**Background**
A toy company sells to large retail chains that renew their range and their terms every year. It wants a dancing toy robot with lights for children of three and up. The robot has a lit propeller on its head and performs on the floor by itself. Each season the chains ask for new trim colours on the same toy.

**Goals**
- From standing, the robot spreads its arms and legs, turns round on the spot and gets back on its feet unaided, again and again.
- One dance takes 5 s at most and includes at least one full turn. The arms rise to level.
- The propeller turns at 1,000 rpm or more, so that its lamps draw a disc of light.
- Eyes and hands flash, and a tune plays.
- When switched off, it keeps its pose.
- A child may hold a limb, the propeller or the turning body without breaking the drive.

**Constraints**
- 200,000 a year, put together with screwdrivers and simple fixtures.
- Standing, with the propeller crosswise: at most 240 mm high, 160 mm wide and 80 mm deep. At most 400 g with cells.
- Supply: three AA cells (IEC LR6, up to 14.5 mm across and 50.5 mm long), 4.5 V. It draws 2 W and runs for 3 hours on a set.
- Used indoors on smooth, hard floors. It stands on a 5 degree slope.
- A sideways push of 20 N at the propeller leaves it straight.
- It survives falls from a 0.8 m table.
- EN 71-1 and EN IEC 62115 apply. The cells are reached only with a tool, whatever fastens their cover stays on it, and a reversed cell does no harm.
- A trim colour can change without painting and without new tools.

---

**What one dance asks for**

The robot must leave its feet, turn, and lift itself again. At the 400 g limit it weighs 3.9 N. The 2 W budget allows 0.45 A at 4.5 V for motor, lamps and sound together. A child's grip is the other load case: every moving branch needs something that gives way.

**1. It turns on a cone between the legs**

Driven wheels in the soles would need a drive across two swinging hips. Instead, a 35 mm cone hangs between the legs, with its rim 39 mm under the hip line. The soles are 58 mm under it, so the standing toy clears the cone by 19 mm. As the legs swing out by 49°, the body sinks onto the cone, and at full spread the feet hang 6.5 mm off the floor. The inner edge of each sole is rounded to 8.5 mm, so the foot rolls while the leg swings.

Lifting 3.9 N by 19 mm takes 75 N mm of work, spread over 131° of crank. That is a mean of 33 mN m.

**2. One motor drives everything**

Separate motors for propeller, turn and limbs would draw up to 3 × 0.3 A × 4.5 V = 4 W, twice the budget. One 130-size motor with a shaft at each end stands upright in the neck.

- **Propeller:** two 10:24 stages on the upper shaft give 7,000 × (10/24)² = 1,215 rpm.
- **Limbs:** a worm with a 26-tooth wheel, then 10:38, 10:40 and 27:33, make 483:1. The crank turns at 14.5 rpm, so a dance takes 4.1 s.
- **Cone:** it branches off the third gear through 40:20 and a 28:12 bevel pair, and turns at 83 rpm.

Spur stages of 4:1 alone would need five stages, and the limbs could sink when the toy is switched off. The worm's lead angle is 5°, so it should hold the pose.

Of the motor's 1 mN m, 0.2 is reserved for the propeller. Crank and cone together get, at the crank, 0.8 mN m × 483 × 0.315 efficiency = 0.122 N m, and 0.62 N m at stall. The working load of 11 N on a 5 mm throw asks for 55 mN m. With the feet scrubbing on the floor and the cone turning against it, I estimate up to 0.12 N m for both branches, which leaves no reserve on the rating.

**3. One plate moves four limbs**

Links from the crank to each limb would need eight joints. Instead, an acetal slider moves 10 mm up and down in front of the gearbox. Four towers reach back from it and end in closed loops round pins on the limbs. The swings set the levers: 5/sin 32.5° = 9.3 mm for the arms' 65°, and 5/sin 24.5° = 12.1 mm for the legs' 49°. Two posts guide the slider, and a third holds it flat. Standing is top dead centre, where the weight puts no torque on the gears.

**4. Each branch gives way to a hand**

A ramp clutch on the crank, with 45° ramps at 6 mm radius, would need about 20 N of constant thrust on a plastic case. I put a torsion spring of 1.4 mm wire on the slider, and the crank pin runs between its two legs. They pinch a tab with an estimated 160 N mm, so this force stays inside the slider. Halfway up the lifting side the pin is 8.7 mm from the coil's centre: 160/8.7 = 18 N before the legs part. Where the feet meet the floor it is 9.9 mm away: 16 N, against a load of about 14 N at 400 g, before friction. If a limb is held for a whole turn, the force rises to about 30 N, or 30 × 9.3/62 = 4.5 N at a hand.

Propeller and cone have ratchets of four 45° ramps, closed by springs of about 3 N. The toy's weight also presses on the cone's ratchet.

**5. The body stays upright while it whirls**

The cells sit 18.5 mm behind the axis. At 23 g each they shift the centre of mass by 69 × 18.5/290 = 4.4 mm, well inside the cone's 17.5 mm radius. The sleeve tapers with the cone's stem and leaves about 0.15 mm of play over 7.6 mm, or roughly 1° of lean.

**6. Layers in the torso**

From front to back come slider, gearbox and cells. The cells stand side by side at 15 mm pitch. Laid across, the same bay and door would be 60.5 mm wide, more than the 58 mm waist. Ribs stand before the contacts, with 6.6 mm windows that pass a cell's plus pip but not its flat base, so a reversed cell leaves the circuit open. The door has a captive M2 screw in a steel nut.

**7. Current to moving parts**

The propeller's lamps get minus through the shaft and plus through a 6 mm brass ring, each with a phosphor bronze wiper. The hands' leads hang in loops beside the shoulders. The legs carry no wires. A resettable fuse is to guard the supply, and a smaller one to trip when the motor stalls. Both boards are drawn bare: fuses, chip, and the lamps of eyes and propeller are not in the model yet.

**8. Materials and making**

- **Skins, limbs, gearbox and cone:** injection-moulded ABS, which suits 200,000 a year, mostly 1.3 to 1.5 mm thick, with 0.6° of draft on most bosses and ribs. Every colour is a moulding of its own, so a new season needs only other granulate.
- **Visor, lenses and propeller:** polycarbonate, for light and knocks.
- **Gears:** acetal meets PA6 in every mesh of the crank's and cone's trains. The last propeller mesh is PA6 on PA6, at a small load.
- **Shell joint:** two large mouldings shrink unequally. One round socket and two slots locate the front shell, and seven wider sockets only back the walls.
- **Eye diffuser:** one notch is 0.15 mm wider than its boss and locates it. The other is 0.45 mm wider, since shrinkage that differs by 0.2% shifts it by 0.09 mm over 43 mm. With 0.1 mm at both, some diffusers would need fitting.
- **Propeller shaft:** headed from 2.5 mm boron steel, then hardened. A 20 N push on top of the hub acts 41.6 mm above the bearing: 20 × 41.6/1.53 = 540 MPa. A 2 mm shaft would see 20 × 41.6/0.785 = 1,060 MPa, beyond the 940 MPa at which this steel yields in class 10.9.
- **Other metal:** cell contacts and wipers are stamped, springs are wound, and the crank's shaft is square wire cut to length.

**Bought:** motor, speaker, switch, hand lamps, cells, axles, clip, the door's screw with its nut and retainer, and 38 thread-forming screws of 2.2 mm.

**Assembly**

1. Build the propeller, the motor with its worm and pinion, and the cone with its shaft.
2. Lay them with the gears into the rear gearbox half, close it, press on the crank and screw on the wipers.
3. Close each arm round its lens and lamp, and each leg round its root. Screw on the shoes.
4. Fit nut, contacts, rear covers, speaker and switch to the rear shell, then gearbox and board with its soldered leads.
5. Hang the limbs on their posts and lay the slider over their pins, its spring wound in a fixture.
6. Add ears, front shell and front covers, and drive the screws from behind.
7. Cement the belly plate, fit the cells and close the door.

The owner changes only the cells. A repairer can reach the drive by taking out the head and pivot screws.

**Check against the brief**

| Target | Verdict |
|---|---|
| Dance within 5 s | 4.1 s at 4.5 V, but 5 s at about 3.9 V, or 1.3 V a cell, which alkaline cells pass before the 3 h are up. The motor must be wound for a lower voltage and held to speed by the board; to be tested on cells that run down |
| Back on its feet unaided | To be tested: the lift may take all of the rated torque, and comes near to parting the spring. Motor and spring must be sized to the measured floor friction |
| One full turn | To be tested: the feet are clear for 98° of crank, × 5.7 = 560°; leg play takes it to about 480°, and floor slip takes more |
| Arms to level | Met: they hang at 33° and reach at least 33 + 65 − 6 = 92° from plumb. The 6° are for play in loop, pivot, crank and guides, which adds up to 0.8 mm at a pin 7.8 mm inside the shoulder. Hung at 26°, the arms could stop 5° short of level |
| Propeller 1,000 rpm | 1,215 rpm at 4.5 V, but 1,000 rpm at about 3.9 V, so it needs the same change of motor; to be tested on cells that run down |
| Flashing eyes and hands, tune | Open: the board's chip, its program and the eye lamps must still be added, then tested |
| Pose held when off | Met when standing, where the weight puts no torque on the gears; in other poses the greased worm is to be tested |
| Held limb, propeller or body | Spring and ratchets give way, but not when one limb is forced against another: open, see below; endurance to be tested |
| 240 × 160 × 80 mm | Met: 217 × 151 × 70 mm |
| 400 g | Met: 290 g budgeted; the pieces may add up to about 330 g |
| Three AA cells | Met: 15 mm pitch for cells up to 14.5 mm, and 54.1 mm for cells up to 50.5 mm long, with springs for the rest |
| 2 W, 3 h | 0.45 A × 4.5 V = 2.0 W, no reserve; about 2 Ah/0.45 A = 4.4 h; both to be measured |
| 5° slope | Met: with the centre of mass near 105 mm, it tips at about 9° |
| 20 N at the propeller | The shaft holds, even with the push on top of the hub: 540 MPa against 940 MPa in class 10.9, which its drawing must call for. The plastic hub is to be tested |
| 0.8 m falls | To be tested |
| Safety standards | Door and cell guards provided; to be tested |
| Screwdrivers and simple fixtures | Missed in part: leads are also soldered, and trim is cemented. Can the buyer accept both, or pay for plugs and snap fits? |
| Colour changes | Met: each trim colour is an ABS moulding of its own, so only the granulate changes |

**Weak spots that stay open**

- The spring does not protect one limb against another. Pins and loops may yield at 20 to 25 N on a hand, an estimate. Before release, each limb needs a yielding link of its own, or stronger pins and loops.
- On a floor that grips, the spring may part before the feet are fully drawn in. It then needs a firmer pinch, or the soles a smoother edge.
- A loose sleeve could let the toy fall in its turn, so the sleeve must be gauged on the first mouldings.
- Peg bosses in the rear shell may leave sink marks, and must then be cored deeper.

The model that follows has no plugs in place of the solder and no snap fits in place of the cement. Both would alter moulds, so its release also waits for the buyer's answer.

design.py (build123d, millimetres) builds the pieces and their assembly, and ends with product, the parts list, where each made piece names the folder of its shop programs. Its other words: bodies: what moves as one, the first standing still; joins: how the copies of a body hold; joints: a tree, each at 0 in the pose drawn; holds_by: the pair that keeps a setting, or hand, or load; stops: copies that meet at the end of a range; loops: pins that close a linkage; couples: gears, screws, belts and cables; cables: drawn only; order: each copy with the way it comes from, and how far; show: about six seconds of the product at work; yearly: how many are made in a year; spec: the ratings, loads, sizes and flows of such a product; turn: leaves its place by turning; drives: what moves each axis. Part 1 of 4:

FILE: design.py
"""Dancing toy robot. One motor whirls the propeller, turns the pedestal and, by a crank and a slider, spreads arms and legs."""

import math
from bisect import bisect
from functools import cache

from build123d import *


# The body's pieces have their origin in the middle of the hip line: x across, y to the back, z up.
# Places are (x, z). Shells part at y = 0.
FRONT, REAR = -1, 1
HIP_HEIGHT = 58
WALL = 1.5
DRAFT = 0.6
FAR = 45  # a cutter's reach, beyond every skin
SOCKET_SPARE = 0.3  # a far peg's socket is this much longer or wider, since two halves shrink unequally

# Screws: 2.2 mm thread-forming
SCREW_D, SCREW_HEAD_D, WASHER_HEAD_D = 2.2, 4.2, 6.4
PILOT_D, CLEAR_D, WELL_D = 1.75, 2.4, 4.7
BOSS_D, WELL_BOSS_D = 4.4, 7

# Skins. Rows: station, from, to, front depth, front fullness, rear depth, rear fullness (0.55 an ellipse, 1 nearly square).
EAR = (35, 99.5)
EAR_TILT = 3.5
HEAD_SIDE = [(35, 80, 119, 19.5, 0.56), (25, 76, 127.5, 26, 0.58), (13, 73.7, 132.4, 29.5, 0.6), (0, 73, 134, 30.5, 0.6)]
HEAD_ROWS = [(way * x, z0, z1, depth, full, depth, full) for way, rows in ((-1, HEAD_SIDE), (1, HEAD_SIDE[-2::-1])) for x, z0, z1, depth, full in rows]
NECK_ROWS = [(65, -16, 16, 17, 0.66, 16, 0.66), (84, -16, 16, 17, 0.66, 16, 0.66)]
TORSO_ROWS = [(z, -half, half, *rest) for z, half, *rest in [
    (-14, 8, 8, 0.6, 8, 0.6), (-12, 16.5, 15, 0.62, 15, 0.66), (-7, 24, 22, 0.64, 20.5, 0.74), (1, 29.5, 27.5, 0.65, 24, 0.84),
    (15, 32.5, 30.5, 0.66, 25, 0.9), (37, 29, 29.5, 0.72, 25, 0.95), (56, 30.5, 27, 0.8, 25, 0.95), (65, 30, 23.5, 0.8, 23.5, 0.95),
    (69.5, 26.5, 20.5, 0.76, 21, 0.86), (71.5, 20, 18.5, 0.7, 18.5, 0.74)]]
ARM_ROWS = [(z, -half, half, half, 0.56, half, 0.56) for z, half in [(-54, 13.4), (-49, 15.4), (-40, 13.8), (-30, 11.2), (-18, 9.3), (-4, 8.3)]]
LEG_ROWS = [(-54, 3.4, 39.4, 26, 0.62, 24, 0.62), (-45, 1.6, 38.6, 25.5, 0.62, 23.5, 0.62), (-35, -1.6, 35.6, 22.5, 0.62, 21, 0.62), (-24, -4.6, 31, 20.5, 0.62, 19.5, 0.62),
            (-14, -5.1, 25, 18.5, 0.62, 18, 0.62), (-6, -3.9, 18.6, 15, 0.6, 15, 0.6), (-1.5, -2.2, 13.6, 11.5, 0.6, 11.5, 0.6)]

# Limb pivots
SHOULDER, HIP = (35, 56), (26, 0)
LOBE_R, LOBE_GAP, LOBE_PLAY = 11, 5.3, 0.3
LOBE_FACE = LOBE_GAP + WALL
POST_D, EYE_D, HIP_EYE_D, ROOT_HALF = 7, 7.5, 7.35, 5
COVER_R, COVER_HEIGHT, HIP_DOME_HEIGHT = 10.7, 10.5, 13
COVER_BOSS_D = 5
POST_GRIP, HIP_SLOT_SPARE = 0.04, 0.4  # the posts are tight in the rear shell; the right hip's stands in a slot
ARM_HANG, ARM_SWING, LEG_SWING = 33, 65, 49  # play takes up to 6 degrees of the arms' rise, and they still reach level
LUG_RADII, LUG_ANGLE, OVERTRAVEL = (5.6, 8.4), 40, 2.5  # a forced limb meets a stop this many degrees past its stroke

# Head
HEAD_SCREWS = [(way * x, z) for x, z in ((25, 119), (24.5, 83)) for way in (1, -1)]
SEAM_PEGS = [(way * x, z) for x, z in ((15, 129.3), (21, 68.7), (26.7, 40), (30, 17), (11, -11.2)) for way in (1, -1)]
SEAM_PEG_D, SEAM_PEG_LENGTH, SEAM_BOSS_D = 1.5, 2.5, 3.4
SEAM_DATUM, SEAM_SLOTS = SEAM_PEGS[2], [SEAM_PEGS[0], SEAM_PEGS[8]]  # a round socket at the shoulder and slots at crown and crotch locate the shells
EAR_R, EAR_NECK_R, EAR_FLANGE_R, EAR_GROOVE, EAR_CENTRE_R, EAR_BORE_R, EAR_SEAT, EAR_HEIGHT = 19.4, 16.8, 18, 1.9, 11, 8.5, 4.8, 9.2
VISOR_HALF, VISOR_TOP, VISOR_BOTTOM, VISOR_FLOOR, VISOR_CORNER_R = 28.5, 129, 79, -13.5, 17
MASK_SCREWS = [(21.5, 99), (-21.5, 99)]
DIFFUSER_PLAYS = (0.15, 0.15 + SOCKET_SPARE)  # the first of the mask's bosses locates the eye diffuser
FACE_WINDOW = (36, 39, 104.5)  # wide, high, middle
EYE, BROW_R, MOUTH_Z = (12.5, 104.5), 12, 92
SPEAKER_Z, SPEAKER_D, SPEAKER_FACE = 112, 27, 17.5
SOUND_HOLE_D, SOUND_RINGS, SOUND_DIMPLE_D = 1.4, [(5, 6), (10.5, 12)], 2.4
SWITCH_Z, SWITCH_TRAVEL, SWITCH_FACE, SWITCH_HOLES, SWITCH_DISH = 86.5, 3, 18.6, 19, 23
SWITCH_SCOOP, RELIEF = (34, 13), 0.5  # RELIEF is the depth of grooves and scoops in a skin
KNOB, KNOB_HEIGHT, KNOB_FLANGE, LEVER = (8.4, 5.6), 5.6, 1.6, 2

# Trim
TRIM_GAP, TRIM_FACE, CEMENT_GAP = 0.2, 1.5, 0.08
MEDALLION_Z, MEDALLION_D, MEDALLION_RIM_R, NECKLACE_R, MEDALLION_SEAT = 38, 13, 8.2, 19, -29.5
CHEST_PAD_RADII, CHEST_PAD_ANGLE = (10.7, 15.3), 27
NECKLACE_TABS = [(0, 17.6, -21.1), (180, 17.6, -21.1), (270, 16.5, -27.3)]  # bearing and inner radius from the medallion, y of the tip
TAB_ANGLE, TAB_T, BARB, BARB_LEDGE = 15, 1.4, 0.5, -22.6
CORD, CORD_WIDTH = [(17, 44), (13, 53), (11.4, 60), (13, 66), (17, 70.5), (18.8, 74)], 2.6
CORD_PEGS, CORD_PEG_D, CORD_PEG_LENGTH = [(way * x, z) for x, z in CORD[2:4] for way in (1, -1)], 1.6, 2.6
BAND_Z, BAND_HEIGHT, BAND_WIDTH, BAND_PEG_X, BAND_PEG_WIDTH = 71.5, 1.6, 2.8, 3, 1.8
BELLY_TOP = [(27, 3), (15.5, 14.5), (0, 15.5)]
BELLY_STUDS, STUD_D, STUD_HEIGHT, STUD_CROWN_R = [(-11.5, 5), (0, 4), (11.5, 5)], 5.6, 2.3, 6
STUD_PLAYS = (0.2, 0.06, 0.2)  # the middle stud locates the belly plate
TRIM_EDGE = {FRONT: [(0, 21), (8, 19.5), (14, 13), (19, 4), (23.5, -5), (27, -14)], REAR: [(0, 21), (8, 19.5), (13.5, 12), (17, 2), (20.5, -7), (23, -16)]}  # (depth, z)
FLANK_RIB_HALF = 1.6  # a white strip of the shells parts the hip trims
WAIST_RIPPLES = [(30.7, 26), (29.7, 30.5), (29.1, 35)]

# Cell bay, for three IEC LR6 (AA) cells
CELL_D, CELL_LENGTH, CELL_PITCH, CELL_Y = 14.3, 50.3, 15, 18.5
BAY_HALF, BAY_BOTTOM, BAY_TOP, BAY_FLOOR, BAY_SEAT = 22.6, 5.5, 61.3, 11.2, 19.5
DOOR_HALF, DOOR_BOTTOM, DOOR_TOP, DOOR_FACE, DOOR_WALL, DOOR_PLAY = 24, 3.9, 64.4, 31.5, 1.2, 0.2
DOOR_SCREW, DOOR_GRIP, DOOR_LUG_D = (-13.5, 0.3), (13.5, 0.3), 6.6
DOOR_LUG_T, RETAINER, NUT_SEAT = 1.6, (4, 0.5), 17.3  # a retainer under the lug keeps the M2 screw on the door; its ISO 4032 nut lies in the shell
DOOR_SCREW_D, DOOR_SCREW_LENGTH, NUT_FLATS, NUT_HEIGHT = 2, 6, 4, 1.6
NUT_POST_FOOT, NUT_POST_TOP, NUT_POST_WEB = 5, 15, 3  # a post on the gearbox keeps the nut in its pocket
DOOR_TAB_X, DOOR_TAB_WIDTH, DOOR_TAB_REACH = 10.5, 9, 1.6
DOOR_RIBS = (21, 52)
ORNAMENT_Z, ORNAMENT_R, ORNAMENT_HEIGHT, ORNAMENT_SCREW_X, ORNAMENT_SPIGOT = 43, 19, 6.5, 15.8, 2
CONTACT_T, CONTACT_HEIGHT, CONTACT_WIDTH, CONTACT_TAB, CONTACT_TAB_LENGTH = 0.4, 10.2, 11, 3, 4.6
CONTACT_DIMPLE, CONTACT_BEND = (1.8, 0.9), 60  # top and height
CONTACT_SLOT, GUARD_T, GUARD_WINDOW = 0.6, 1.4, 6.6  # only a plus pip (5.5 across at most, 1 high at least) reaches through a window to its dimple
CELL_SPRING_D, CELL_SPRING_WIRE = 4.6, 0.45
CELL_SPRING_LENGTH = BAY_TOP - BAY_BOTTOM - 2 * CONTACT_T - CONTACT_DIMPLE[1] - CELL_LENGTH

# Arms and legs: the origin is the pivot
ARM_ROOT_R, ARM_SCREW, ARM_PIN_D, LEAD_ASIDE = 9, (0, -38), 4.4, 4.2
CUFF_LINE, BOOT_LINE = ((0, -29.5), -8), ((13, -24.2), 19)  # a point and a slope
CUFF_STEP, BOOT_GROOVE = 0.7, 1.1
WRIST, LENS_R, LENS_BRIM_R, LAMP_Z = ARM_ROWS[0][0], 10.8, 11.9, -49
LENS_KEY_R, ARM_PEG = 10.9, (6.4, -22)
LEG_SCREWS = ROOT_SCREW, KNEE_SCREW, SHOE_SCREW = [(14.5, -12), (4.5, -31), (29.5, -39)]
LEG_PIN_D, LEG_LEVER_WIDTH, ROOT_PEG, ROOT_PEG_D = 4, 6, (4, -19), 3
ROOT_R, ROOT_ANGLE, ROOT_WIDTH, TONGUE_HALF = 6.2, -62, 11, 0.9
KNEE, KNEE_SIZE, KNEE_TIP_R, KNEE_R, KNEE_BACK, KNEE_PEG_D = (12.6, -24), (12.7, 8.8), 3.5, 15, -14.3, 3
KNEE_RIM = (1.8, 0.7)  # width, height
SHOE_EDGE = {FRONT: [(0, -53), (14, -49.8), (28, -42.5)], REAR: [(0, -53), (13, -51), (27, -45)]}  # (depth, z)
SHOE_X, SHOE_Y, SHOE_RIM = 21.2, -1.1, SHOE_EDGE[FRONT][0][1] + 0.5
SHOE_SECTIONS = [(0, 15.8, 11.5, 22.8), (1.5, 16.7, 14.6, 23.7), (4.5, 17.3, 17, 24.3), (9, 17.8, 17.8, 24.6), (17, 18.2, 18.2, 24.9)]  # height, inner and outer half width, half length
ROCKER_X, ROCKER_R, ROCKER_ANGLE = 11.2, 8.5, 50  # the sole's inner edge rolls on a straight line while the leg swings

# Gearbox
CASE_HALF, CASE_ROOM, CASE_WALL = 9.3, 7.7, 1.4
CASE_OUTLINE = [(-10, -1.8), (10, -1.8), (10, 5.5), (11.4, 10.9), (22.3, 12.5), (22.3, 21), (15, 24), (15, 58), (11.7, 58), (11.7, 84.8), (17, 84.8), (17, 101), (6, 101),
                (6, 117.4), (-11.7, 117.4), (-11.7, 38), (-17.5, 33.5), (-19.5, 23.5), (-22.3, 21), (-22.3, 12.5), (-11.4, 10.9), (-10, 5.5)]
CASE_SCREWS, FOOT_SCREWS, MOUNT_SCREWS = [(-14.4, 43), (17.7, 27.5), (8.7, 106)], [(7.8, -5.4), (-7.8, -5.4)], [(20, 96), (-14.7, 98)]
CASE_LUG, LUG_D, LUG_WEB, DOWELS, DOWEL_D, DOWEL_LENGTH = 2, 6, 4, [(-19.4, 17), (-8.8, 109)], 1.8, 3
MODULE, WORM_MODULE, BEVEL_MODULE, BACKLASH = 0.5, 0.4, 0.6, 0.1
WHEEL_TEETH, IDLER_TEETH, THIRD_TEETH, CRANK_TEETH = (26, 10), (38, 10), (40, 27), 33  # wheel, pinion
WHIRL_TEETH, BEVEL_TEETH, FAN_TEETH, SHIFT = 20, (28, 12), (24, 10), 0.35  # small gears are shifted out, and their mates in
SHAFT_D, PRESS_D, RUN_D = 2, 1.94, 2.15  # bores on a knurl in acetal, and running
FAN_SHAFT_D, FAN_PRESS_D, KNURL_BORE_D, FAN_RUN_D = 2.5, 2.44, 2.49, 2.65  # the propeller's shaft takes a push on top of the hub; bores on its knurl in acetal and in harder plastics, and running
SHAFT_CHAMFER, LEAD_IN, SQUARE, CRANK_SHAFT_LENGTH, SHAFT_HEAD = 0.2, 0.3, 2.5, 20, (4.4, 0.9)
AXLE_LENGTH, AXLE_FLOOR, SPACER_D = 18, 8.4, 4.2
AXLE_SEAT_D, DOWEL_SOCKET_D = SHAFT_D + 0.15, DOWEL_D + 0.15  # the slip fits on which the case closes
CLIP_Z, CLIP_GROOVE, CLIP_D, CLIP_T = 1, (1.5, 0.5), 4, 0.4  # for a DIN 6799 1.5 clip
PINION_SEAT_Z, PINION_SEAT_D, PINION_GRIP, PINION_FACE = 2.4, 1.7, 0.04, 2
WORM_R, WORM_Z, WORM_LENGTH = 2.3, 49, 9
MOTOR_Z, MOTOR_SIZE, MOTOR_BOSS_D, MOTOR_BELL_D, MOTOR_TAG = 58, (20, 15, 25), 6, 10, (4.5, -9.6, 23)
FAN_PINION_Z, FAN_GEAR_Z, FAN_BEARINGS, FAN_BEARING_LENGTH, FAN_FLOAT = 86.5, 94.5, (90.6, 114), 3.4, 0.3
GEAR_WIDTH, MOTOR_PINION_WIDTH, COLLAR_D, COLLAR_LENGTH = 3, 3.4, 5, 2.4
CLUTCH_SPRING_D, CLUTCH_SPRING_WIRE, DOG = 4, 0.4, 0.6
CRANK_Z, THROW, CRANK_R, CRANK_T, CRANK_PIN_D, CRANK_PIN_LENGTH, JOURNAL_D = 12, 5, 8, 2.4, 4.6, 13.5, 5.6
SLIDER_BACK, SLIDER_T, SLIDER_HALF, SLIDER_WINDOW, GUIDE_D, GUIDE_SPARE = -12.7, 2.6, 23, (15, 25.4), 4.2, 0.9
LOOP_FRONT, LOOP_BACK, LOOP_HALF, LOOP_NOSE, LOOP_PLAY, PIN_LEAD_IN = -5, -2.3, 4.3, 1.4, 0.2, 0.5  # the slider's closed loops round the limbs' pins
LEG_TOWER_X, ARM_TOWER_X, ARM_TOWER_REACH, TOWER_WALL = 19.2, 16.5, 27.3, 1.8
GUIDES = [(19, 18.5), (-14, 31), (-4.5, 44)]  # the second post stands clear of the spring's coil
SPRING_WIRE, COIL_R, COIL_TURNS, COIL_PITCH, COIL_X, SPRING_BEND_R, SPRING_REACH = 1.4, 5.4, 4, 1.45, -13.7, 3, 25
COIL_RELIEF, COIL_RELIEF_D = 0.5, 15  # the front shell is this much thinner inside, where the coil comes down
BOARD_SIZE, BOARD_Z, BOARD_BACK, BOARD_T = (27, 14), 104, -11.3, 1
BOARD_PADS = ["wiper -", "speaker +", "speaker -", "right hand +", "right hand -", "cell -", "motor -", "motor +", "left hand +", "left hand -", "cell +", "wiper +"]
PAD_PITCH, PAD_ROW, PAD_HOLE_D = 2.1, -5.6, 0.7
WIPER_T, WIPER_HALF, WIPER_REACH, WIPER_ZS = 0.15, 1.2, 11, (120.2, 125.2)
WIPER_KNEE, WIPER_BEND, WIPER_BEND_R, WIPER_PIP, WIPER_PIP_D, WIPER_TAG = 3.2, 10, 1, 4.4, 1.3, 7

# Pedestal and propeller
PEDESTAL_Z, PEDESTAL_D, PEDESTAL_HEIGHT, STEM_D, SLEEVE_END = -39, 35, 20, 6.8, -12
SLEEVE_BORE_D = 7.15  # at its wide end: the greased sleeve tapers as the stem does, with 0.15 of play, and keeps the whirling body upright
THRUST_Z, STEM_SEAT, STEM_BORE_D = -2, -8, 4.4
RING_D, RING_WALL, RING_Z, RING_LENGTH, RING_SPIGOT = 6, 0.5, 123, 8, 5
BLADE_Z, BLADE_SPAN, BLADE_WIDTH, BLADE_HALF, BLADE_WALL, HUB_D, HUB_HEIGHT, NECK_D = 141, 94, 9.4, 4, 1.3, 25, 18, 9.4
BLADE_SCREW_X, FEED_X, HUB_GRIP = 42.3, 3.2, 7
STRIP_SIZE, STRIP_T, STRIP_Z, STRIP_HOLE_D = (76, 6), 1.6, 139, 2.45  # the shaft's knurl bites into the plated hole


def polar(r, angle, about=(0, 0)):
    return about[0] + r * math.cos(math.radians(angle)), about[1] + r * math.sin(math.radians(angle))


def bearing_of(a, b):
    return math.degrees(math.atan2(b[1] - a[1], b[0] - a[0]))


def centres(teeth, other):
    return MODULE * (teeth + other) / 2


# Sizes that follow from those above
ARM_LEVER = THROW / math.sin(math.radians(ARM_SWING / 2))
LEG_LEVER = THROW / math.sin(math.radians(LEG_SWING / 2))
ARM_LEVER_ANGLE = 180 - ARM_SWING / 2 - ARM_HANG
ARM_PIN, LEG_PIN = polar(ARM_LEVER, 180 - ARM_SWING / 2, SHOULDER), polar(LEG_LEVER, 180 - LEG_SWING / 2, HIP)
CRANK_AXLE, CRANK_PIN = (0, CRANK_Z), (0, CRANK_Z + THROW)
WHEEL_AXLE = (WORM_R + WORM_MODULE * WHEEL_TEETH[0] / 2, WORM_Z)
IDLER_AXLE = polar(centres(WHEEL_TEETH[1], IDLER_TEETH[0]), 243, WHEEL_AXLE)
_near, _far, _span = centres(THIRD_TEETH[1], CRANK_TEETH), centres(IDLER_TEETH[1], THIRD_TEETH[0]), math.dist(CRANK_AXLE, IDLER_AXLE)
THIRD_AXLE = polar(_near, bearing_of(CRANK_AXLE, IDLER_AXLE) + math.degrees(math.acos((_near**2 + _span**2 - _far**2) / (2 * _near * _span))), CRANK_AXLE)
AXLES = [(WHEEL_AXLE, -7.2, 1.5), (IDLER_AXLE, -7, 1.8), (THIRD_AXLE, -1.5, 5.4)]  # with the y of the ends of each gear's hub
GEAR_BACK, BEVEL_HUB = CASE_ROOM - 0.3, (-6.4, 1.6)
CRANK_BOSS, CRANK_JOINT, CRANK_BACK, CRANK_SHAFT_END = BEVEL_HUB[0] - 0.2, BEVEL_HUB[0] - 0.1, -CASE_HALF - 0.4, CASE_HALF - 1
PINION_HEEL = BEVEL_MODULE * BEVEL_TEETH[0] / 2 - 0.2
LAY_X = centres(*FAN_TEETH)
FAN_FLANGE_Z = FAN_BEARINGS[1] - FAN_FLOAT - SHAFT_HEAD[1]
CLUTCH_LENGTH = FAN_FLANGE_Z - FAN_GEAR_Z - GEAR_WIDTH
FAN_SHAFT_LENGTH = BLADE_Z - FAN_BEARINGS[0]
SLIDER_FRONT = SLIDER_BACK - SLIDER_T
SLIDER_BOTTOM, SLIDER_TOP = LEG_PIN[1] + 0.2, ARM_PIN[1] + LOOP_HALF
ARM_LOOP_X, LEG_LOOP_X = ARM_PIN[0] + (ARM_PIN_D + LOOP_PLAY) / 2 + LOOP_NOSE, HIP[0] - LEG_LEVER - (LEG_PIN_D + LOOP_PLAY) / 2 - LOOP_NOSE
COIL, COIL_SCREW = (COIL_X, CRANK_PIN[1]), (COIL_X + COIL_R - WASHER_HEAD_D / 2, CRANK_PIN[1])
COIL_POST_TOP = SLIDER_FRONT - COIL_TURNS * COIL_PITCH - SPRING_WIRE - 0.3
PEDESTAL_SPRING_Z = STEM_SEAT - CLUTCH_LENGTH
PEDESTAL_SHAFT_LENGTH = CRANK_Z - PINION_HEEL + PINION_FACE - PEDESTAL_SPRING_Z
_run, _rise = polar(1, WIPER_BEND)
WIPERS = [((way * WIPER_REACH, z), -(d / 2 + (WIPER_REACH - WIPER_KNEE) * _rise) / _run) for way, z, d in zip((-1, 1), WIPER_ZS, (FAN_SHAFT_D, RING_D))]  # screw, y of the seat
SHOULDERS, HIPS = ([(way * x, z) for way in (1, -1)] for x, z in (SHOULDER, HIP))
SWITCH_SCREWS = [(way * SWITCH_HOLES / 2, SWITCH_Z) for way in (1, -1)]
ORNAMENT_SCREWS = [(way * ORNAMENT_SCREW_X, ORNAMENT_Z) for way in (1, -1)]
BAY_BACK = BAY_FLOOR - 1.4
CELL_FOOT, CELL_HEAD = BAY_BOTTOM + CONTACT_T, BAY_TOP - CONTACT_T
CRANK_RATIO = WHEEL_TEETH[0] * IDLER_TEETH[0] / WHEEL_TEETH[1] * THIRD_TEETH[0] / IDLER_TEETH[1] * CRANK_TEETH / THIRD_TEETH[1]


# ---------------------------------------------------------------- skins and common features

def eased(rows, count=200):
    """Rows at even steps, on curves that pass through the given ones and never overshoot them."""
    steps = [math.hypot(b[0] - a[0], max(abs(v - u) for u, v in zip(a[1:], b[1:]))) for a, b in zip(rows, rows[1:])]
    rates = [[(v - u) / h for u, v in zip(a, b)] for a, b, h in zip(rows, rows[1:], steps)]
    slopes = [rates[0], *([2 * p * q / (p + q) if p * q > 0 else 0 for p, q in zip(a, b)] for a, b in zip(rates, rates[1:])), rates[-1]]
    out = []
    for i in range(count):
        s, k = i * sum(steps) / (count - 1), 0
        while k < len(steps) - 1 and s > steps[k]:
            s, k = s - steps[k], k + 1
        t, h = s / steps[k], steps[k]
        out.append([(1 + 2 * t) * (1 - t) ** 2 * a + t * (1 - t) ** 2 * h * p + t * t * (3 - 2 * t) * b + t * t * (t - 1) * h * q for a, b, p, q in zip(rows[k], rows[k + 1], slopes[k], slopes[k + 1])])
    return out, sum(steps)


def row_at(fine, station, grow):
    """The row at a station of the skin that lies grow outside the given one."""
    row = [station]
    for column, outward in enumerate((-1, 1, 1, 0, 1, 0), 1):
        curve = []
        for before, here, after in zip(fine[:1] + fine, fine, fine[1:] + fine[-1:]):
            normal = math.atan2(after[column] - before[column], after[0] - before[0])
            curve.append((here[0] - outward * grow * math.sin(normal), here[column] + outward * grow * math.cos(normal)))
        k = min(max(bisect([s for s, _ in curve], station), 1), len(curve) - 1)
        (s0, v0), (s1, v1) = curve[k - 1], curve[k]
        row.append(v0 + (v1 - v0) * (station - s0) / (s1 - s0))
    return row


def section(row, side, place, past):
    """One half of a cross-section. It starts a little past the parting and leans in from there, for draft."""
    station, start, end = row[:3]
    depth, full = row[3:5] if side == FRONT else row[5:7]
    middle, half, rise = (start + end) / 2, (end - start) / 2, full * (depth + past)
    quarter = [(half, -past), (half - 0.03 * rise, rise - past), (full * half, depth)]
    poles = [place(station, middle + u, v) for u, v in quarter + [(-u, v) for u, v in reversed(quarter)]]
    poles = [(x, side * v, z) for x, v, z in poles]
    return Wire([Edge.make_bspline(poles, [0, 0, 0, 0, 1, 1, 2, 2, 2, 2], 3), Edge.make_line(poles[-1], poles[0])])


def plain(station, across, depth):
    return across, depth, station


def skin(rows, side, grow, place=plain, past=1.0):
    """The solid half of a lofted body, grow outside its rows (inside, if negative); it reaches past the parting."""
    fine, length = eased(rows)
    first, last, count = fine[0][0], fine[-1][0], max(round(length / 4), 12)
    stations = [fine[round(k * (len(fine) - 1) / (count - 1))][0] for k in range(count)]
    return Solid.make_loft([section(row_at(fine, s + grow * (2 * s - first - last) / (last - first), grow), side, place, past + grow / 10) for s in stations])


@cache
def head(side, grow=0):
    lean = math.tan(math.radians(EAR_TILT))
    return skin(HEAD_ROWS, side, grow, lambda x, z, depth: (x * (1 + (lean * (z - EAR[1]) - 0.012 * depth) / EAR[0]), depth, z), past=1.4)


@cache
def neck(side, grow=0):
    return skin(NECK_ROWS, side, grow, past=0.6)


def drafted_ends(rows):
    """Tilts a body's two flat ends, for draft."""
    middle, half = (rows[0][0] + rows[-1][0]) / 2, (rows[-1][0] - rows[0][0]) / 2
    return lambda z, x, depth: (x, depth, z - 0.014 * depth * (z - middle) / half)


@cache
def torso(side, grow=0):
    return skin(TORSO_ROWS, side, grow, drafted_ends(TORSO_ROWS))


@cache
def arm(side, grow=0):
    return skin(ARM_ROWS, side, grow, drafted_ends(ARM_ROWS))


@cache
def leg(side, grow=0):
    return skin(LEG_ROWS, side, grow, drafted_ends(LEG_ROWS))


def hull(side, grow=0):
    return [head(side, grow), neck(side, grow), torso(side, grow)]


def block(xs, ys, zs):
    return Solid.make_box(*(abs(b - a) for a, b in (xs, ys, zs)), Plane((min(xs), min(ys), min(zs))))


def past_seam(side):
    """What lies beyond the parting of a half shell."""
    return block((-200, 200), (0, -side * 10), (-200, 200))


def post(place, d, y0, y1, draft=DRAFT):
    """A round along y: d across at y0, widening toward y1 by the draft (narrowing, if negative)."""
    base, length = Plane((place[0], y0, place[1]), x_dir=(0, 0, 1), z_dir=(0, y1 - y0, 0)), abs(y1 - y0)
    if not draft:
        return Solid.make_cylinder(d / 2, length, base)
    return Solid.make_cone(d / 2, d / 2 + length * math.tan(math.radians(draft)), length, base)


def pin(place, d, y0, y1):
    return post(place, d, y0, y1, 0)


def upright(d, z0, z1, x=0):
    """A round along z."""
    return Solid.make_cylinder(d / 2, abs(z1 - z0), Plane((x, 0, min(z0, z1))))


def tapered(d, z0, z1, x=0):
    """A round along z, d across at z0, that narrows toward z1 by the draft."""
    length = abs(z1 - z0)
    return Solid.make_cone(d / 2, d / 2 - length * math.tan(math.radians(DRAFT)), length, Plane((x, 0, z0), z_dir=(0, 0, z1 - z0)))


def mouth(d, z, way, size=LEAD_IN):
    """The lead-in of a bore along z, at its end that looks up (1) or down (-1)."""
    return Solid.make_cone(d / 2 + size, d / 2 - 0.1, size + 0.1, Plane((0, 0, z), z_dir=(0, 0, -way)))


def pilot(place, y0, y1):
    return post(place, PILOT_D, y0, y1, -0.5)


def boss(place, y0, y1):
    """A screw boss with its mouth at y0, cored down to the wall that it stands on."""
    return post(place, BOSS_D, y0, y1).cut(pilot(place, y0, y1))


def well(place, floor):
    """A screw's way in from behind: the well for its head, and the hole through the well's floor."""
    return post(place, WELL_D, floor + WALL, FAR).fuse(pin(place, CLEAR_D, floor - 1, floor + WALL))


def slab(sketch, y0, y1, draft=0):
    """A sketch in (x, z), drawn from y0 to y1; it narrows on the way by the draft (widens, if negative)."""
    solids = [Solid.extrude(Plane.XZ.offset(-y0) * face, (0, y1 - y0, 0)) for face in sketch.faces()]
    if draft:
        base = Plane((0, y0, 0), z_dir=(0, y1 - y0, 0))
        solids = [s.draft([f for f in s.faces() if abs(f.normal_at().Y) < 0.5], base, draft) for s in solids]
    return solids[0] if len(solids) == 1 else Compound(solids)


def fin(sketch, thickness):
    """A rib from a sketch in (x, z); it thins upward, for draft."""
    rib = slab(sketch, -thickness / 2, thickness / 2)
    return rib.draft([f for f in rib.faces() if abs(f.normal_at().Y) > 0.9], Plane.XY.offset(rib.bounding_box().min.Z), 1)


def panel(xs, zs, radius=0):
    with BuildSketch() as sketch:
        with Locations((sum(xs) / 2, sum(zs) / 2)):
            Rectangle(abs(xs[1] - xs[0]), abs(zs[1] - zs[0]))
        if radius:
            fillet(sketch.vertices(), radius)
    return sketch.sketch


def link(a, b, width):
    with BuildSketch() as sketch:
        with Locations(((a[0] + b[0]) / 2, (a[1] + b[1]) / 2)):
            SlotCenterToCenter(math.dist(a, b), width, rotation=bearing_of(a, b))
    return sketch.sketch


def peg_slot(place, datum, width, spare=SOCKET_SPARE):
    """The outline of a socket that is close across, and long toward the round one at datum."""
    return link(*[polar(way * spare / 2, bearing_of(place, datum), place) for way in (1, -1)], width)


def ring_sector(place, radii, middle, angle):
    with BuildSketch() as sketch:
        Polygon(place, *[polar(3 * radii[1], middle + way * angle / 2, place) for way in (-1, 0, 1)], align=None)
        with Locations(place):
            Circle(radii[1], mode=Mode.INTERSECT)
            Circle(radii[0], mode=Mode.SUBTRACT)
    return sketch.sketch


def dome(place, r, base, height):
    """Half an ellipsoid on the plane y = base; the sign of height says to which side it rises."""
    with BuildPart() as part:
        with BuildSketch(Plane.YZ):
            Ellipse(abs(height), r)
            Rectangle(2 * abs(height), 2 * r, align=(Align.MIN if height > 0 else Align.MAX, Align.MIN), mode=Mode.INTERSECT)
        revolve(axis=Axis.Y)
    return part.part.moved(Location((place[0], base, place[1])))


def under(edge, side, rise=0):
    """All that lies under a curve (depth, z), from side to side."""
    points = [(side * depth, z + rise) for depth, z in edge]
    with BuildPart() as part:
        with BuildSketch(Plane.YZ):
            with BuildLine():
                Spline(*points)
                Polyline(points[-1], (points[-1][0], -80), (0, -80), points[0])
            make_face()
        extrude(amount=FAR + 5, both=True)
    return part.part


def above_line(side, place, angle, rise, height=60):
    """A band over a slanted line, through a half limb."""
    with BuildSketch() as band:
        with Locations(polar(rise, angle + 90, place)):
            Rectangle(100, height, rotation=angle, align=(Align.CENTER, Align.MIN))
    return slab(band.sketch, -side * 3, side * 30, -1)


def stepped(limb, side, grow, place, angle):
    """A limb that is slimmer above a slanted line, like a sleeve in a gauntlet or a boot."""
    return limb(side, grow).cut(above_line(side, place, angle, grow).cut(limb(side, grow - CUFF_STEP)))


def other_hand(part):
    with BuildPart() as mirrored:
        add(part)
        mirror(about=Plane.YZ, mode=Mode.REPLACE)
    return mirrored.part


# ---------------------------------------------------------------- body shells

def ear_seat(way):
    return Location((way * EAR[0], 0, EAR[1]), (0, way * (90 + EAR_TILT), 0))


def limb_gaps(side, pivots, depth=LOBE_GAP):
    return [post(pivot, 2 * (LOBE_R + LOBE_PLAY), side * depth, -side * 3) for pivot in pivots]


def seam_openings(side):
    """What the seam leaves open: for the limbs, the ears, the propeller and the pedestal."""
    ears = [ear_seat(way) * upright(2 * EAR_NECK_R + 0.3, -4, 4) for way in (1, -1)]
    return [*limb_gaps(side, SHOULDERS + HIPS), *ears, upright(NECK_D + 0.8, 130, 138), upright(STEM_D + 1.2, -18, -11)]


def lobes(side):
    return [post(pivot, 2 * LOBE_R, side * LOBE_FACE, side * LOBE_GAP) for pivot in SHOULDERS + HIPS]


def stop_slots(side):
    """A lug on each face of an arm's root runs in one; their ends stop a forced arm."""
    radii, angle = (LUG_RADII[0] - 0.3, LUG_RADII[1] + 0.3), ARM_SWING + LUG_ANGLE + 2 * OVERTRAVEL
    return [slab(ring_sector(pivot, radii, outward, angle), side * ROOT_HALF, side * (LOBE_FACE + 0.5)) for pivot, outward in zip(SHOULDERS, (0, 180))]


def leg_stops():
    """Two ribs that stop a forced leg's lever."""
    angle = 180 + LEG_SWING / 2 + OVERTRAVEL
    with BuildSketch() as ribs:
        with Locations(polar(LEG_LEVER_WIDTH / 2 + 3, angle + 90, polar(LEG_LEVER - 1, angle, HIP))):
            Rectangle(3, 6, rotation=angle)
        mirror(about=Plane.YZ)
    return slab(ribs.sketch, -1, 20, -DRAFT)


def ripples(side):
    return [post((way * (x + 2.6), z), 6, 0, side * 16) for x, z in WAIST_RIPPLES for way in (1, -1)]


def visor_outline(grow=0):
    half, crown, chin = VISOR_HALF + grow, VISOR_TOP + grow, VISOR_BOTTOM - grow
    with BuildSketch() as sketch:
        with BuildLine():
            top, low = (half - 2.5, crown - 5), (half - 3, chin - 1)
            ThreePointArc((-top[0], top[1]), (0, crown), top)
            ThreePointArc((-low[0], low[1]), (0, chin + 1.5), low)
            for way in (1, -1):
                ThreePointArc((way * top[0], top[1]), (way * half, EYE[1] - 1.5), (way * low[0], low[1]))
        make_face()
        fillet(sketch.vertices(), VISOR_CORNER_R + grow)
    return sketch.sketch


def chest_pads(grow=0):
    """The six pads and the round rim that show through the necklace."""
    inner, outer = CHEST_PAD_RADII
    with BuildSketch() as sketch:
        add([ring_sector((0, MEDALLION_Z), (inner - grow, outer + grow), bearing, CHEST_PAD_ANGLE + 2 * math.degrees(grow / inner)) for bearing in range(30, 360, 60)])
        fillet(sketch.vertices(), 0.5 + grow)
        with Locations((0, MEDALLION_Z)):
            Circle(MEDALLION_RIM_R + grow)
    return sketch.sketch


def on_skin(body, side, place):
    """The point of a skin that lies over a place, and its normal there."""
    return max(body.find_intersection_points(Axis((place[0], 0, place[1]), (0, side, 0))), key=lambda hit: side * hit[0].Y)


def belly_stud(place):
    foot, normal = on_skin(torso(FRONT), FRONT, place)
    with BuildPart() as stud:
        add(pin(place, STUD_D, foot.Y + 3, -FAR))
        with Locations(foot + normal * (STUD_HEIGHT - STUD_CROWN_R)):
            Sphere(STUD_CROWN_R, mode=Mode.INTERSECT)
    return stud.part


def cord_pegs(d, length):
    return [pin(place, d, on_skin(torso(FRONT), FRONT, place)[0].Y + length, -FAR) for place in CORD_PEGS]


def flank_strips(side, half, top):
    return [block((way * 20, way * FAR), (-side * 3, side * half), (LOBE_R - 3, top)) for way in (1, -1)]


def flank_ribs(side):
    with BuildPart() as ribs:
        add(flank_strips(side, FLANK_RIB_HALF, TRIM_EDGE[side][0][1]))
        add(torso(side, TRIM_FACE), mode=Mode.INTERSECT)
    return ribs.part


def necklace_tab(bearing, inner, outer, wider=0):
    return ring_sector((0, MEDALLION_Z), (inner, outer), bearing, TAB_ANGLE + wider)


def cover_boss_hole(pivot):
    return post(pivot, COVER_BOSS_D + 0.1, -LOBE_GAP + 1, -FAR)


def pivot_post(pivot, grow=0):
    return post(pivot, POST_D + grow, -LOBE_GAP, 30)


def coil_relief():
    """Room for the crank spring's coil at the bottom of the slider's stroke."""
    with BuildPart() as relief:
        add(post((COIL_X, COIL[1] - 2 * THROW), COIL_RELIEF_D, -FAR, SLIDER_FRONT))
        add(torso(FRONT, COIL_RELIEF - WALL), mode=Mode.INTERSECT)
    return relief.part


@cache
def make_front_shell():
    with BuildPart() as room:
        add(hull(FRONT, -WALL))
        add(slab(visor_outline(WALL), VISOR_FLOOR + WALL, -FAR, -DRAFT), mode=Mode.SUBTRACT)
        add([post(place, BOSS_D, 0, -25) for place in HEAD_SCREWS], mode=Mode.SUBTRACT)
        add([post(place, SEAM_BOSS_D, 0, -25) for place in SEAM_PEGS], mode=Mode.SUBTRACT)
        add([post(pivot, 10, -LOBE_GAP, -30) for pivot in HIPS], mode=Mode.SUBTRACT)
        add(post((0, MEDALLION_Z), 5.6, MEDALLION_SEAT + 4, -FAR), mode=Mode.SUBTRACT)
        for x in (ARM_LOOP_X - LOOP_HALF, LOOP_HALF - ARM_LOOP_X):  # the way of the slider's upper loops
            add(slab(link((x, ARM_PIN[1] - 2 * THROW), (x, ARM_PIN[1]), 2 * LOOP_HALF + 0.6), 0, -LOBE_GAP, DRAFT))
        add(coil_relief())
    with BuildPart() as reliefs:
        add(slab(chest_pads(), -20, -FAR))
        add(torso(FRONT, TRIM_FACE + 0.2), mode=Mode.INTERSECT)
        add([flank_ribs(FRONT), *[belly_stud(place) for place in BELLY_STUDS]])
    with BuildPart() as face:
        add([head(FRONT), neck(FRONT)])
        add(slab(visor_outline(), VISOR_FLOOR, -FAR, -DRAFT), mode=Mode.SUBTRACT)
        fillet([edge for edge in face.edges(Select.LAST) if edge.bounding_box().max.Y < VISOR_FLOOR - 0.5], 0.45)
    with BuildPart() as shell:
        add([face.part, torso(FRONT)])
        add(lobes(FRONT))
        add(reliefs.part)
        add(room.part, mode=Mode.SUBTRACT)
        add(seam_openings(FRONT), mode=Mode.SUBTRACT)
        add(ripples(FRONT) + stop_slots(FRONT), mode=Mode.SUBTRACT)
        # the window for the eye lamps, in the floor of the visor's recess
        wide, high, middle = FACE_WINDOW
        add(slab(panel((-wide / 2, wide / 2), (middle - high / 2, middle + high / 2), 8), -5, -20), mode=Mode.SUBTRACT)
        add([pin(place, CLEAR_D, -10, -15) for place in MASK_SCREWS], mode=Mode.SUBTRACT)
        add([pilot(place, 0, -11.5) for place in HEAD_SCREWS], mode=Mode.SUBTRACT)
        add([cover_boss_hole(pivot) for pivot in HIPS], mode=Mode.SUBTRACT)
        add([pin(pivot, COVER_BOSS_D + 0.1, 0, -10) for pivot in SHOULDERS], mode=Mode.SUBTRACT)
        # seats of medallion and necklace
        add(pin((0, MEDALLION_Z), MEDALLION_D + 0.2, MEDALLION_SEAT, -FAR), mode=Mode.SUBTRACT)
        add(pin((0, MEDALLION_Z), 3.06, -20, -FAR), mode=Mode.SUBTRACT)
        add([slab(necklace_tab(bearing, r - BARB, r + TAB_T + 0.1, 1), -18, -FAR) for bearing, r, _ in NECKLACE_TABS], mode=Mode.SUBTRACT)
        add(cord_pegs(CORD_PEG_D + 0.08, CORD_PEG_LENGTH + 2), mode=Mode.SUBTRACT)
        add(past_seam(FRONT), mode=Mode.SUBTRACT)
        add([pin(place, SEAM_PEG_D, 0, SEAM_PEG_LENGTH) for place in SEAM_PEGS])
    return shell.part


def bay_outline(grow=0):
    return panel((-BAY_HALF - grow, BAY_HALF + grow), (BAY_BOTTOM - grow, BAY_TOP + grow))


def cell_guards():
    """Ribs across both ends of the bay. The contacts stand in the slots behind them, and the flat base of a reversed cell stops on them, short of the plus contact."""
    with BuildSketch() as guards:
        for z, way in ((BAY_BOTTOM, 1), (BAY_TOP, -1)):
            add(panel((-BAY_HALF - 0.5, BAY_HALF + 0.5), (z + way * CONTACT_SLOT, z + way * (CONTACT_SLOT + GUARD_T))))
        with GridLocations(CELL_PITCH, 0, 3, 1):
            Rectangle(GUARD_WINDOW, 4 * BAY_TOP, mode=Mode.SUBTRACT)
    return guards.sketch


def door_outline(grow=0):
    return panel((-DOOR_HALF - grow, DOOR_HALF + grow), (DOOR_BOTTOM - grow, DOOR_TOP + grow), 1.5 + grow)


def door_lug(place, grow=0):
    return link(place, (place[0], DOOR_BOTTOM + 2), DOOR_LUG_D + 2 * grow)


def door_tab_span(way, grow=0):
    return way * DOOR_TAB_X - DOOR_TAB_WIDTH / 2 - grow, way * DOOR_TAB_X + DOOR_TAB_WIDTH / 2 + grow


def switch_dish(grow=0):
    return link((-3, SWITCH_Z), (3, SWITCH_Z), 8.6 + 2 * grow)


def band_pegs(grow=0):
    half = BAND_PEG_WIDTH / 2 + grow
    return [block((x - half, x + half), (12.5, 17.5), (BAND_Z - grow, BAND_Z + BAND_HEIGHT + grow)) for x in (BAND_PEG_X, -BAND_PEG_X)]


def seam_sockets():
    """One round socket and two slots locate the front shell. The others are wider, and only back the walls."""
    close, depth = SEAM_PEG_D + 0.1, SEAM_PEG_LENGTH + 0.5
    slots = [slab(peg_slot(place, SEAM_DATUM, close), 0, depth) for place in SEAM_SLOTS]
    wide = [pin(place, close + SOCKET_SPARE, 0, depth) for place in SEAM_PEGS if place not in (SEAM_DATUM, *SEAM_SLOTS)]
    return [pin(SEAM_DATUM, close, 0, depth), *slots, *wide]

@cache
def make_rear_shell():
    with BuildPart() as room:
        add(hull(REAR, -WALL))
        add(slab(panel((-DOOR_HALF, DOOR_HALF), (BAY_BOTTOM - 1.4, DOOR_TOP - 0.2)), BAY_BACK, FAR, -DRAFT), mode=Mode.SUBTRACT)
        add(slab(door_outline(DOOR_PLAY + 1.4), BAY_SEAT - 1.4, FAR, -2), mode=Mode.SUBTRACT)
        add([slab(door_lug(place, DOOR_PLAY + 1.2), BAY_SEAT - 1.4, FAR, -2) for place in (DOOR_SCREW, DOOR_GRIP)], mode=Mode.SUBTRACT)
        add(post(DOOR_SCREW, NUT_FLATS + 3.4, NUT_SEAT - NUT_HEIGHT - 0.5, 20), mode=Mode.SUBTRACT)
        add([post(place, WELL_BOSS_D, 0, 30) for place in HEAD_SCREWS], mode=Mode.SUBTRACT)
        add([post(place, SEAM_BOSS_D + SOCKET_SPARE, 0, 25) for place in SEAM_PEGS], mode=Mode.SUBTRACT)
        add([post(pivot, 10, LOBE_GAP, 30) for pivot in HIPS], mode=Mode.SUBTRACT)
        add([boss(place, CASE_HALF, 32) for place in FOOT_SCREWS + MOUNT_SCREWS], mode=Mode.SUBTRACT)
        add(leg_stops(), mode=Mode.SUBTRACT)
        # the switch's dish and bosses, and the speaker's seat
        add(slab(switch_dish(1.2), SWITCH_DISH - 1.4, FAR, -2), mode=Mode.SUBTRACT)
        add([post(place, BOSS_D, SWITCH_FACE, 32) for place in SWITCH_SCREWS], mode=Mode.SUBTRACT)
        seat = (0, SPEAKER_Z)
        add(post(seat, SPEAKER_D + 2.6, SPEAKER_FACE - 2.5, 35, 1.5).cut(post(seat, SPEAKER_D + 0.1, SPEAKER_FACE, 10, 1.5), post(seat, SPEAKER_D - 1.6, SPEAKER_FACE, 35, -1.5)), mode=Mode.SUBTRACT)
    with BuildPart() as bay:
        add(slab(bay_outline(), BAY_FLOOR, FAR, -DRAFT))
        for way in (1, -1):
            x = way * CELL_PITCH / 2
            add(slab(panel((x - 1.3, x + 1.3), (BAY_BOTTOM + CONTACT_SLOT + 0.2, BAY_TOP - CONTACT_SLOT - 0.2)), BAY_FLOOR, BAY_FLOOR + 4.4, 9), mode=Mode.SUBTRACT)
        add(slab(cell_guards(), BAY_FLOOR, BAY_SEAT, DRAFT), mode=Mode.SUBTRACT)
        add(slab(door_outline(DOOR_PLAY), BAY_SEAT, FAR, -5))
        add([slab(door_lug(place, DOOR_PLAY), BAY_SEAT, FAR, -DRAFT) for place in (DOOR_SCREW, DOOR_GRIP)])
        add([block(door_tab_span(way, 0.3), (BAY_SEAT - 2.8, BAY_SEAT + 0.1), (BAY_TOP - 0.3, DOOR_TOP + 2.5)) for way in (1, -1)])
        add([block((x - CONTACT_TAB / 2 - 0.1, x + CONTACT_TAB / 2 + 0.1), (BAY_BACK - 1, BAY_FLOOR), zs)
             for x in (CELL_PITCH, -CELL_PITCH) for zs in ((BAY_BOTTOM, BAY_BOTTOM + CONTACT_SLOT), (BAY_TOP - CONTACT_SLOT, BAY_TOP))])
        add([pin(DOOR_SCREW, RETAINER[0] + 0.6, BAY_SEAT, BAY_SEAT - RETAINER[1] - 0.1), pin(DOOR_SCREW, CLEAR_D, BAY_SEAT, NUT_SEAT)])
        with BuildSketch(Plane.XZ.offset(-NUT_SEAT)):
            with Locations(DOOR_SCREW):
                RegularPolygon(NUT_FLATS / 2 - 0.02, 6, major_radius=False)
        extrude(amount=NUT_HEIGHT + 0.6)
    with BuildSketch() as sound_holes:
        with Locations((0, SPEAKER_Z)):
            for radius, count in SOUND_RINGS:
                with PolarLocations(radius, count, start_angle=90):
                    Circle(SOUND_HOLE_D / 2)
    with BuildPart() as scoops:
        with BuildSketch(Plane.XZ.offset(-SWITCH_FACE)):
            with Locations((0, SWITCH_Z)):
                Ellipse(SWITCH_SCOOP[0] / 2, SWITCH_SCOOP[1] / 2)
            with Locations((0, SPEAKER_Z)):
                Circle(SOUND_DIMPLE_D / 2)
        extrude(amount=SWITCH_FACE - FAR)
        add(head(REAR, -RELIEF), mode=Mode.SUBTRACT)
    with BuildPart() as shell:
        add(hull(REAR))
        add(scoops.part, mode=Mode.SUBTRACT)
        add([*lobes(REAR), flank_ribs(REAR)])
        add(room.part, mode=Mode.SUBTRACT)
        add(seam_openings(REAR), mode=Mode.SUBTRACT)
        add(ripples(REAR) + stop_slots(REAR), mode=Mode.SUBTRACT)
        add(bay.part, mode=Mode.SUBTRACT)
        add([well(place, 0) for place in HEAD_SCREWS], mode=Mode.SUBTRACT)
        left_hip, right_hip = HIPS
        add([pivot_post(pivot, -POST_GRIP) for pivot in (*SHOULDERS, left_hip)], mode=Mode.SUBTRACT)
        add(slab(peg_slot(right_hip, left_hip, POST_D - POST_GRIP, HIP_SLOT_SPARE), -LOBE_GAP, 30, -DRAFT), mode=Mode.SUBTRACT)
        add(seam_sockets(), mode=Mode.SUBTRACT)
        add(slab(sound_holes.sketch, SPEAKER_FACE + 1, FAR), mode=Mode.SUBTRACT)
        add(slab(switch_dish(), SWITCH_DISH, FAR, -8), mode=Mode.SUBTRACT)
        slot_half = (KNOB[0] - KNOB[1] + SWITCH_TRAVEL) / 2 + 0.4
        add(slab(link((-slot_half, SWITCH_Z), (slot_half, SWITCH_Z), KNOB[1] + 0.4), SWITCH_FACE, FAR), mode=Mode.SUBTRACT)
        add([pilot(place, SWITCH_FACE, SWITCH_FACE + 5) for place in SWITCH_SCREWS], mode=Mode.SUBTRACT)
        add(band_pegs(0.05), mode=Mode.SUBTRACT)
        add(past_seam(REAR), mode=Mode.SUBTRACT)
    return shell.part


def door_body(grow=0):
    """The door's outside: a backpack whose lower end slopes away."""
    with BuildPart() as body:
        add(slab(door_outline(grow), BAY_SEAT, DOOR_FACE + grow, DRAFT))
        with BuildSketch(Plane.YZ):
            Polygon((DOOR_FACE + grow, 20), (DOOR_FACE + grow - 4, 0), (FAR, 0), (FAR, 20), align=None)
        extrude(amount=FAR, both=True, mode=Mode.SUBTRACT)
    return body.part


def make_battery_door():
    with BuildPart() as door:
        add(door_body())
        fillet([e for e in door.edges() if min(v.Y for v in e.vertices()) > BAY_SEAT + 5 and (abs(e.center().X) > 1 or abs(e.center().Z - 20) > 1)], 1)
        add([slab(door_lug(place), BAY_SEAT, BAY_SEAT + DOOR_LUG_T + rim) for place, rim in ((DOOR_SCREW, 1.3), (DOOR_GRIP, 0))])
        add(pin(DOOR_SCREW, WELL_D - 0.1, BAY_SEAT + DOOR_LUG_T, FAR), mode=Mode.SUBTRACT)
        add(block((DOOR_GRIP[0] - 2.2, DOOR_GRIP[0] + 2.2), (BAY_SEAT, BAY_SEAT + 4.4), (DOOR_GRIP[1] - 1.6, DOOR_GRIP[1] - 0.4)))
        add(post((0, ORNAMENT_Z), 12, DOOR_FACE + 2, DOOR_FACE, 3))
        # a disc with a dimple and two small rings shows in the ornament's middle
        add(post((0, ORNAMENT_Z), 8.6, DOOR_FACE + 2.8, DOOR_FACE, 3))
        add([post((x, ORNAMENT_Z), 3.8, DOOR_FACE + 3.2, DOOR_FACE, 2) for x in (4.2, -4.2)])
        add([post((x, ORNAMENT_Z), d, DOOR_FACE + 2.2, FAR, 3) for x, d in ((0, 3.2), (4.2, 1.8), (-4.2, 1.8))], mode=Mode.SUBTRACT)
        add(door_body(-DOOR_WALL), mode=Mode.SUBTRACT)
        add(post((0, ORNAMENT_Z), 9.4, DOOR_FACE + 0.8, DOOR_FACE - 2, 3), mode=Mode.SUBTRACT)
        add([post(place, WELL_BOSS_D, DOOR_FACE - ORNAMENT_SPIGOT - DOOR_WALL, DOOR_FACE - 0.5) for place in ORNAMENT_SCREWS])
        add([pin(place, WELL_D, DOOR_FACE - ORNAMENT_SPIGOT, FAR) for place in ORNAMENT_SCREWS], mode=Mode.SUBTRACT)
        # ribs that keep the cells in their channels
        add([slab(panel((0.6 - DOOR_HALF, DOOR_HALF - 0.6), (z - 0.55, z + 0.55)), DOOR_FACE - 1, CELL_Y + CELL_D / 2 + 0.3, DRAFT) for z in DOOR_RIBS])
        add([block(door_tab_span(way), (BAY_SEAT - 1.4, BAY_SEAT), (DOOR_TOP - DOOR_WALL, DOOR_TOP + DOOR_TAB_REACH)) for way in (1, -1)])
        add([pin(place, CLEAR_D, BAY_SEAT - 1, FAR) for place in (DOOR_SCREW, *ORNAMENT_SCREWS)], mode=Mode.SUBTRACT)
    return door.part


def make_door_ornament():
    """A wheel with four spokes and four nozzles; it stands on z = 0."""
    rim = ORNAMENT_R - 6.4
    with BuildPart() as ornament:
        with BuildSketch(Plane.XZ):
            Polygon((rim, 0), (ORNAMENT_R, 0), (ORNAMENT_R - 0.3, 3), (ORNAMENT_R - 2.4, 5.2), (rim + 0.8, 5.2), align=None)
            Polygon((6.4, 0), (10, 0), (9.6, 3.6), (6.8, 3.6), align=None)
        revolve(axis=Axis.Z)
        with BuildSketch():
            with PolarLocations(10.5, 4, start_angle=45):
                Rectangle(6, 4.4)
        extrude(amount=ORNAMENT_HEIGHT - 1.7, taper=3)
        # each spoke ends in a flared pad with a ring on it
        with BuildSketch():
            with PolarLocations(0, 4, start_angle=45):
                Polygon((rim - 0.8, -2.5), (ORNAMENT_R - 1.3, -3.7), (ORNAMENT_R - 1.3, 3.7), (rim - 0.8, 2.5), align=None)
        extrude(amount=ORNAMENT_HEIGHT - 0.6, taper=3)
        with Locations((0, 0, ORNAMENT_HEIGHT - 0.6)), PolarLocations(14.4, 4, start_angle=45):
            add(tube(3.4, 0.9, 0.6))
        for angle in range(45, 360, 90):
            outward = Plane(origin=(0, 0, 0), x_dir=(0, 0, 1), z_dir=(*polar(1, angle), 0))
            add(Solid.make_cylinder(3.8, 5.5, outward.offset(ORNAMENT_R - 1)))
            add(Solid.make_cone(2.8, 1.6, 2.2, outward.offset(ORNAMENT_R + 4.5)))
            add([outward.location * Pos(*polar(3.3, turn)) * upright(1.8, ORNAMENT_R + 1.5, ORNAMENT_R + 4.5) for turn in (-38, 0, 38)])
        split(bisect_by=Plane.XY)
        # cored from below between the screws
        with BuildSketch():
            for start in (14, 194):
                SlotArc(Edge.make_circle(ORNAMENT_SCREW_X, start_angle=start, end_angle=start + 152), 3)
        extrude(amount=3, mode=Mode.SUBTRACT)
        add([upright(BOSS_D, -ORNAMENT_SPIGOT, 0, x) for x, _ in ORNAMENT_SCREWS])
        add([tapered(PILOT_D + 0.05, -ORNAMENT_SPIGOT, 4, x) for x, _ in ORNAMENT_SCREWS], mode=Mode.SUBTRACT)
    return ornament.part


# ---------------------------------------------------------------- face, ears and trim

def face_body(depth):
    """What lies this far inside the visor's face and sides, down to the floor of its recess."""
    return Part(head(FRONT, -depth).intersect(slab(visor_outline(-depth - 0.1), VISOR_FLOOR, -FAR, 1.2)).solids())


def mask_bosses(plays=(0, 0)):
    return [post(place, BOSS_D + play, VISOR_FLOOR, -FAR) for place, play in zip(MASK_SCREWS, plays)]


def make_visor():
    with BuildPart() as visor:
        add(face_body(0))
        add(face_body(WALL), mode=Mode.SUBTRACT)
    return visor.part


def make_eye_mask():
    """A black liner of the visor that lets the lamps' light through as eyes, brows and a mouth."""
    with BuildSketch() as features:
        with Locations(EYE):
            Circle(6.4)
            Circle(4.4, mode=Mode.SUBTRACT)
            Rectangle(14, 1.4, mode=Mode.SUBTRACT)
            Rectangle(1.4, 14, mode=Mode.SUBTRACT)
            Circle(2.5)
        with Locations((EYE[0], EYE[1] + 1)):
            SlotArc(Edge.make_circle(BROW_R, start_angle=48, end_angle=138), 1.9)
        mirror(about=Plane.YZ)
        with Locations((0, MOUTH_Z)):
            Ellipse(5.5, 4)
        with Locations((0, MOUTH_Z + 2.5)):
            Rectangle(12, 5, mode=Mode.SUBTRACT)
    with BuildPart() as room:
        add(face_body(WALL + 1.25))
        add(mask_bosses(), mode=Mode.SUBTRACT)
    with BuildPart() as mask:
        add(face_body(WALL + 0.15))
        add(room.part, mode=Mode.SUBTRACT)
        add(slab(features.sketch, -10, -FAR), mode=Mode.SUBTRACT)
        add([pilot(place, VISOR_FLOOR, VISOR_FLOOR - 9) for place in MASK_SCREWS], mode=Mode.SUBTRACT)
    return mask.part


def make_eye_diffuser():
    with BuildPart() as diffuser:
        add(face_body(WALL + 1.4))
        add(head(FRONT, -WALL - 2.5), mode=Mode.SUBTRACT)
        add(slab(panel((-30, 30), (MOUTH_Z - 6, EYE[1] + BROW_R + 4)), -1, -FAR), mode=Mode.INTERSECT)
        add(mask_bosses(DIFFUSER_PLAYS), mode=Mode.SUBTRACT)
    return diffuser.part


def make_ear_ring():
    """Its groove is caught in the seam of the head; z points away from the head."""
    inner, back = EAR_NECK_R - 1.4, -EAR_GROOVE - 1.2
    with BuildPart() as ring:
        with BuildSketch(Plane.XZ):
            with BuildLine():
                Polyline((EAR_CENTRE_R + 0.1, 6.2), (EAR_CENTRE_R + 0.1, EAR_SEAT), (EAR_BORE_R, EAR_SEAT), (EAR_BORE_R, 2), (EAR_BORE_R + 1.3, 2), (EAR_BORE_R + 1.4, 3.4), (12.6, 3.4),
                         (inner - 0.1, 1.4), (inner, back), (EAR_FLANGE_R, back), (EAR_FLANGE_R, -EAR_GROOVE), (EAR_NECK_R, -EAR_GROOVE), (EAR_NECK_R, 0), (EAR_R, 0), (EAR_R, 0.6))
                RadiusArc((EAR_R, 0.6), (EAR_CENTRE_R + 0.1, 6.2), -28)
            make_face()
        revolve(axis=Axis.Z)
    return ring.part


def make_ear_centre():
    spigot = EAR_BORE_R - 0.04
    with BuildPart() as centre:
        with BuildSketch(Plane.XZ):
            with BuildLine():
                Polyline((EAR_CENTRE_R, 6.5), (EAR_CENTRE_R, EAR_SEAT), (spigot, EAR_SEAT), (spigot, 2.4), (spigot - 0.3, 2), (spigot - 1.3, 2), (spigot - 1.4, 6.4))
                TangentArc((0, EAR_HEIGHT), (EAR_CENTRE_R, 6.5), tangent=(1, 0))
                TangentArc((0, EAR_HEIGHT - WALL), (spigot - 1.4, 6.4), tangent=(1, 0))
                Line((0, EAR_HEIGHT - WALL), (0, EAR_HEIGHT))
            make_face()
        revolve(axis=Axis.Z)
        with Locations((5, 0, EAR_HEIGHT + 1), (-5, 0, EAR_HEIGHT + 1)):
            Sphere(1.9, mode=Mode.SUBTRACT)
    return centre.part


def cord(way, width, y):
    """The outline of one of the necklace's cords, in a plane across the pull."""
    outer, inner = ([(way * (x + edge * width / 2), y, z) for x, z in CORD] for edge in (1, -1))
    return Wire([Edge.make_spline(outer), Edge.make_line(outer[-1], inner[-1]), Edge.make_spline(inner[::-1]), Edge.make_line(inner[0], outer[0])])
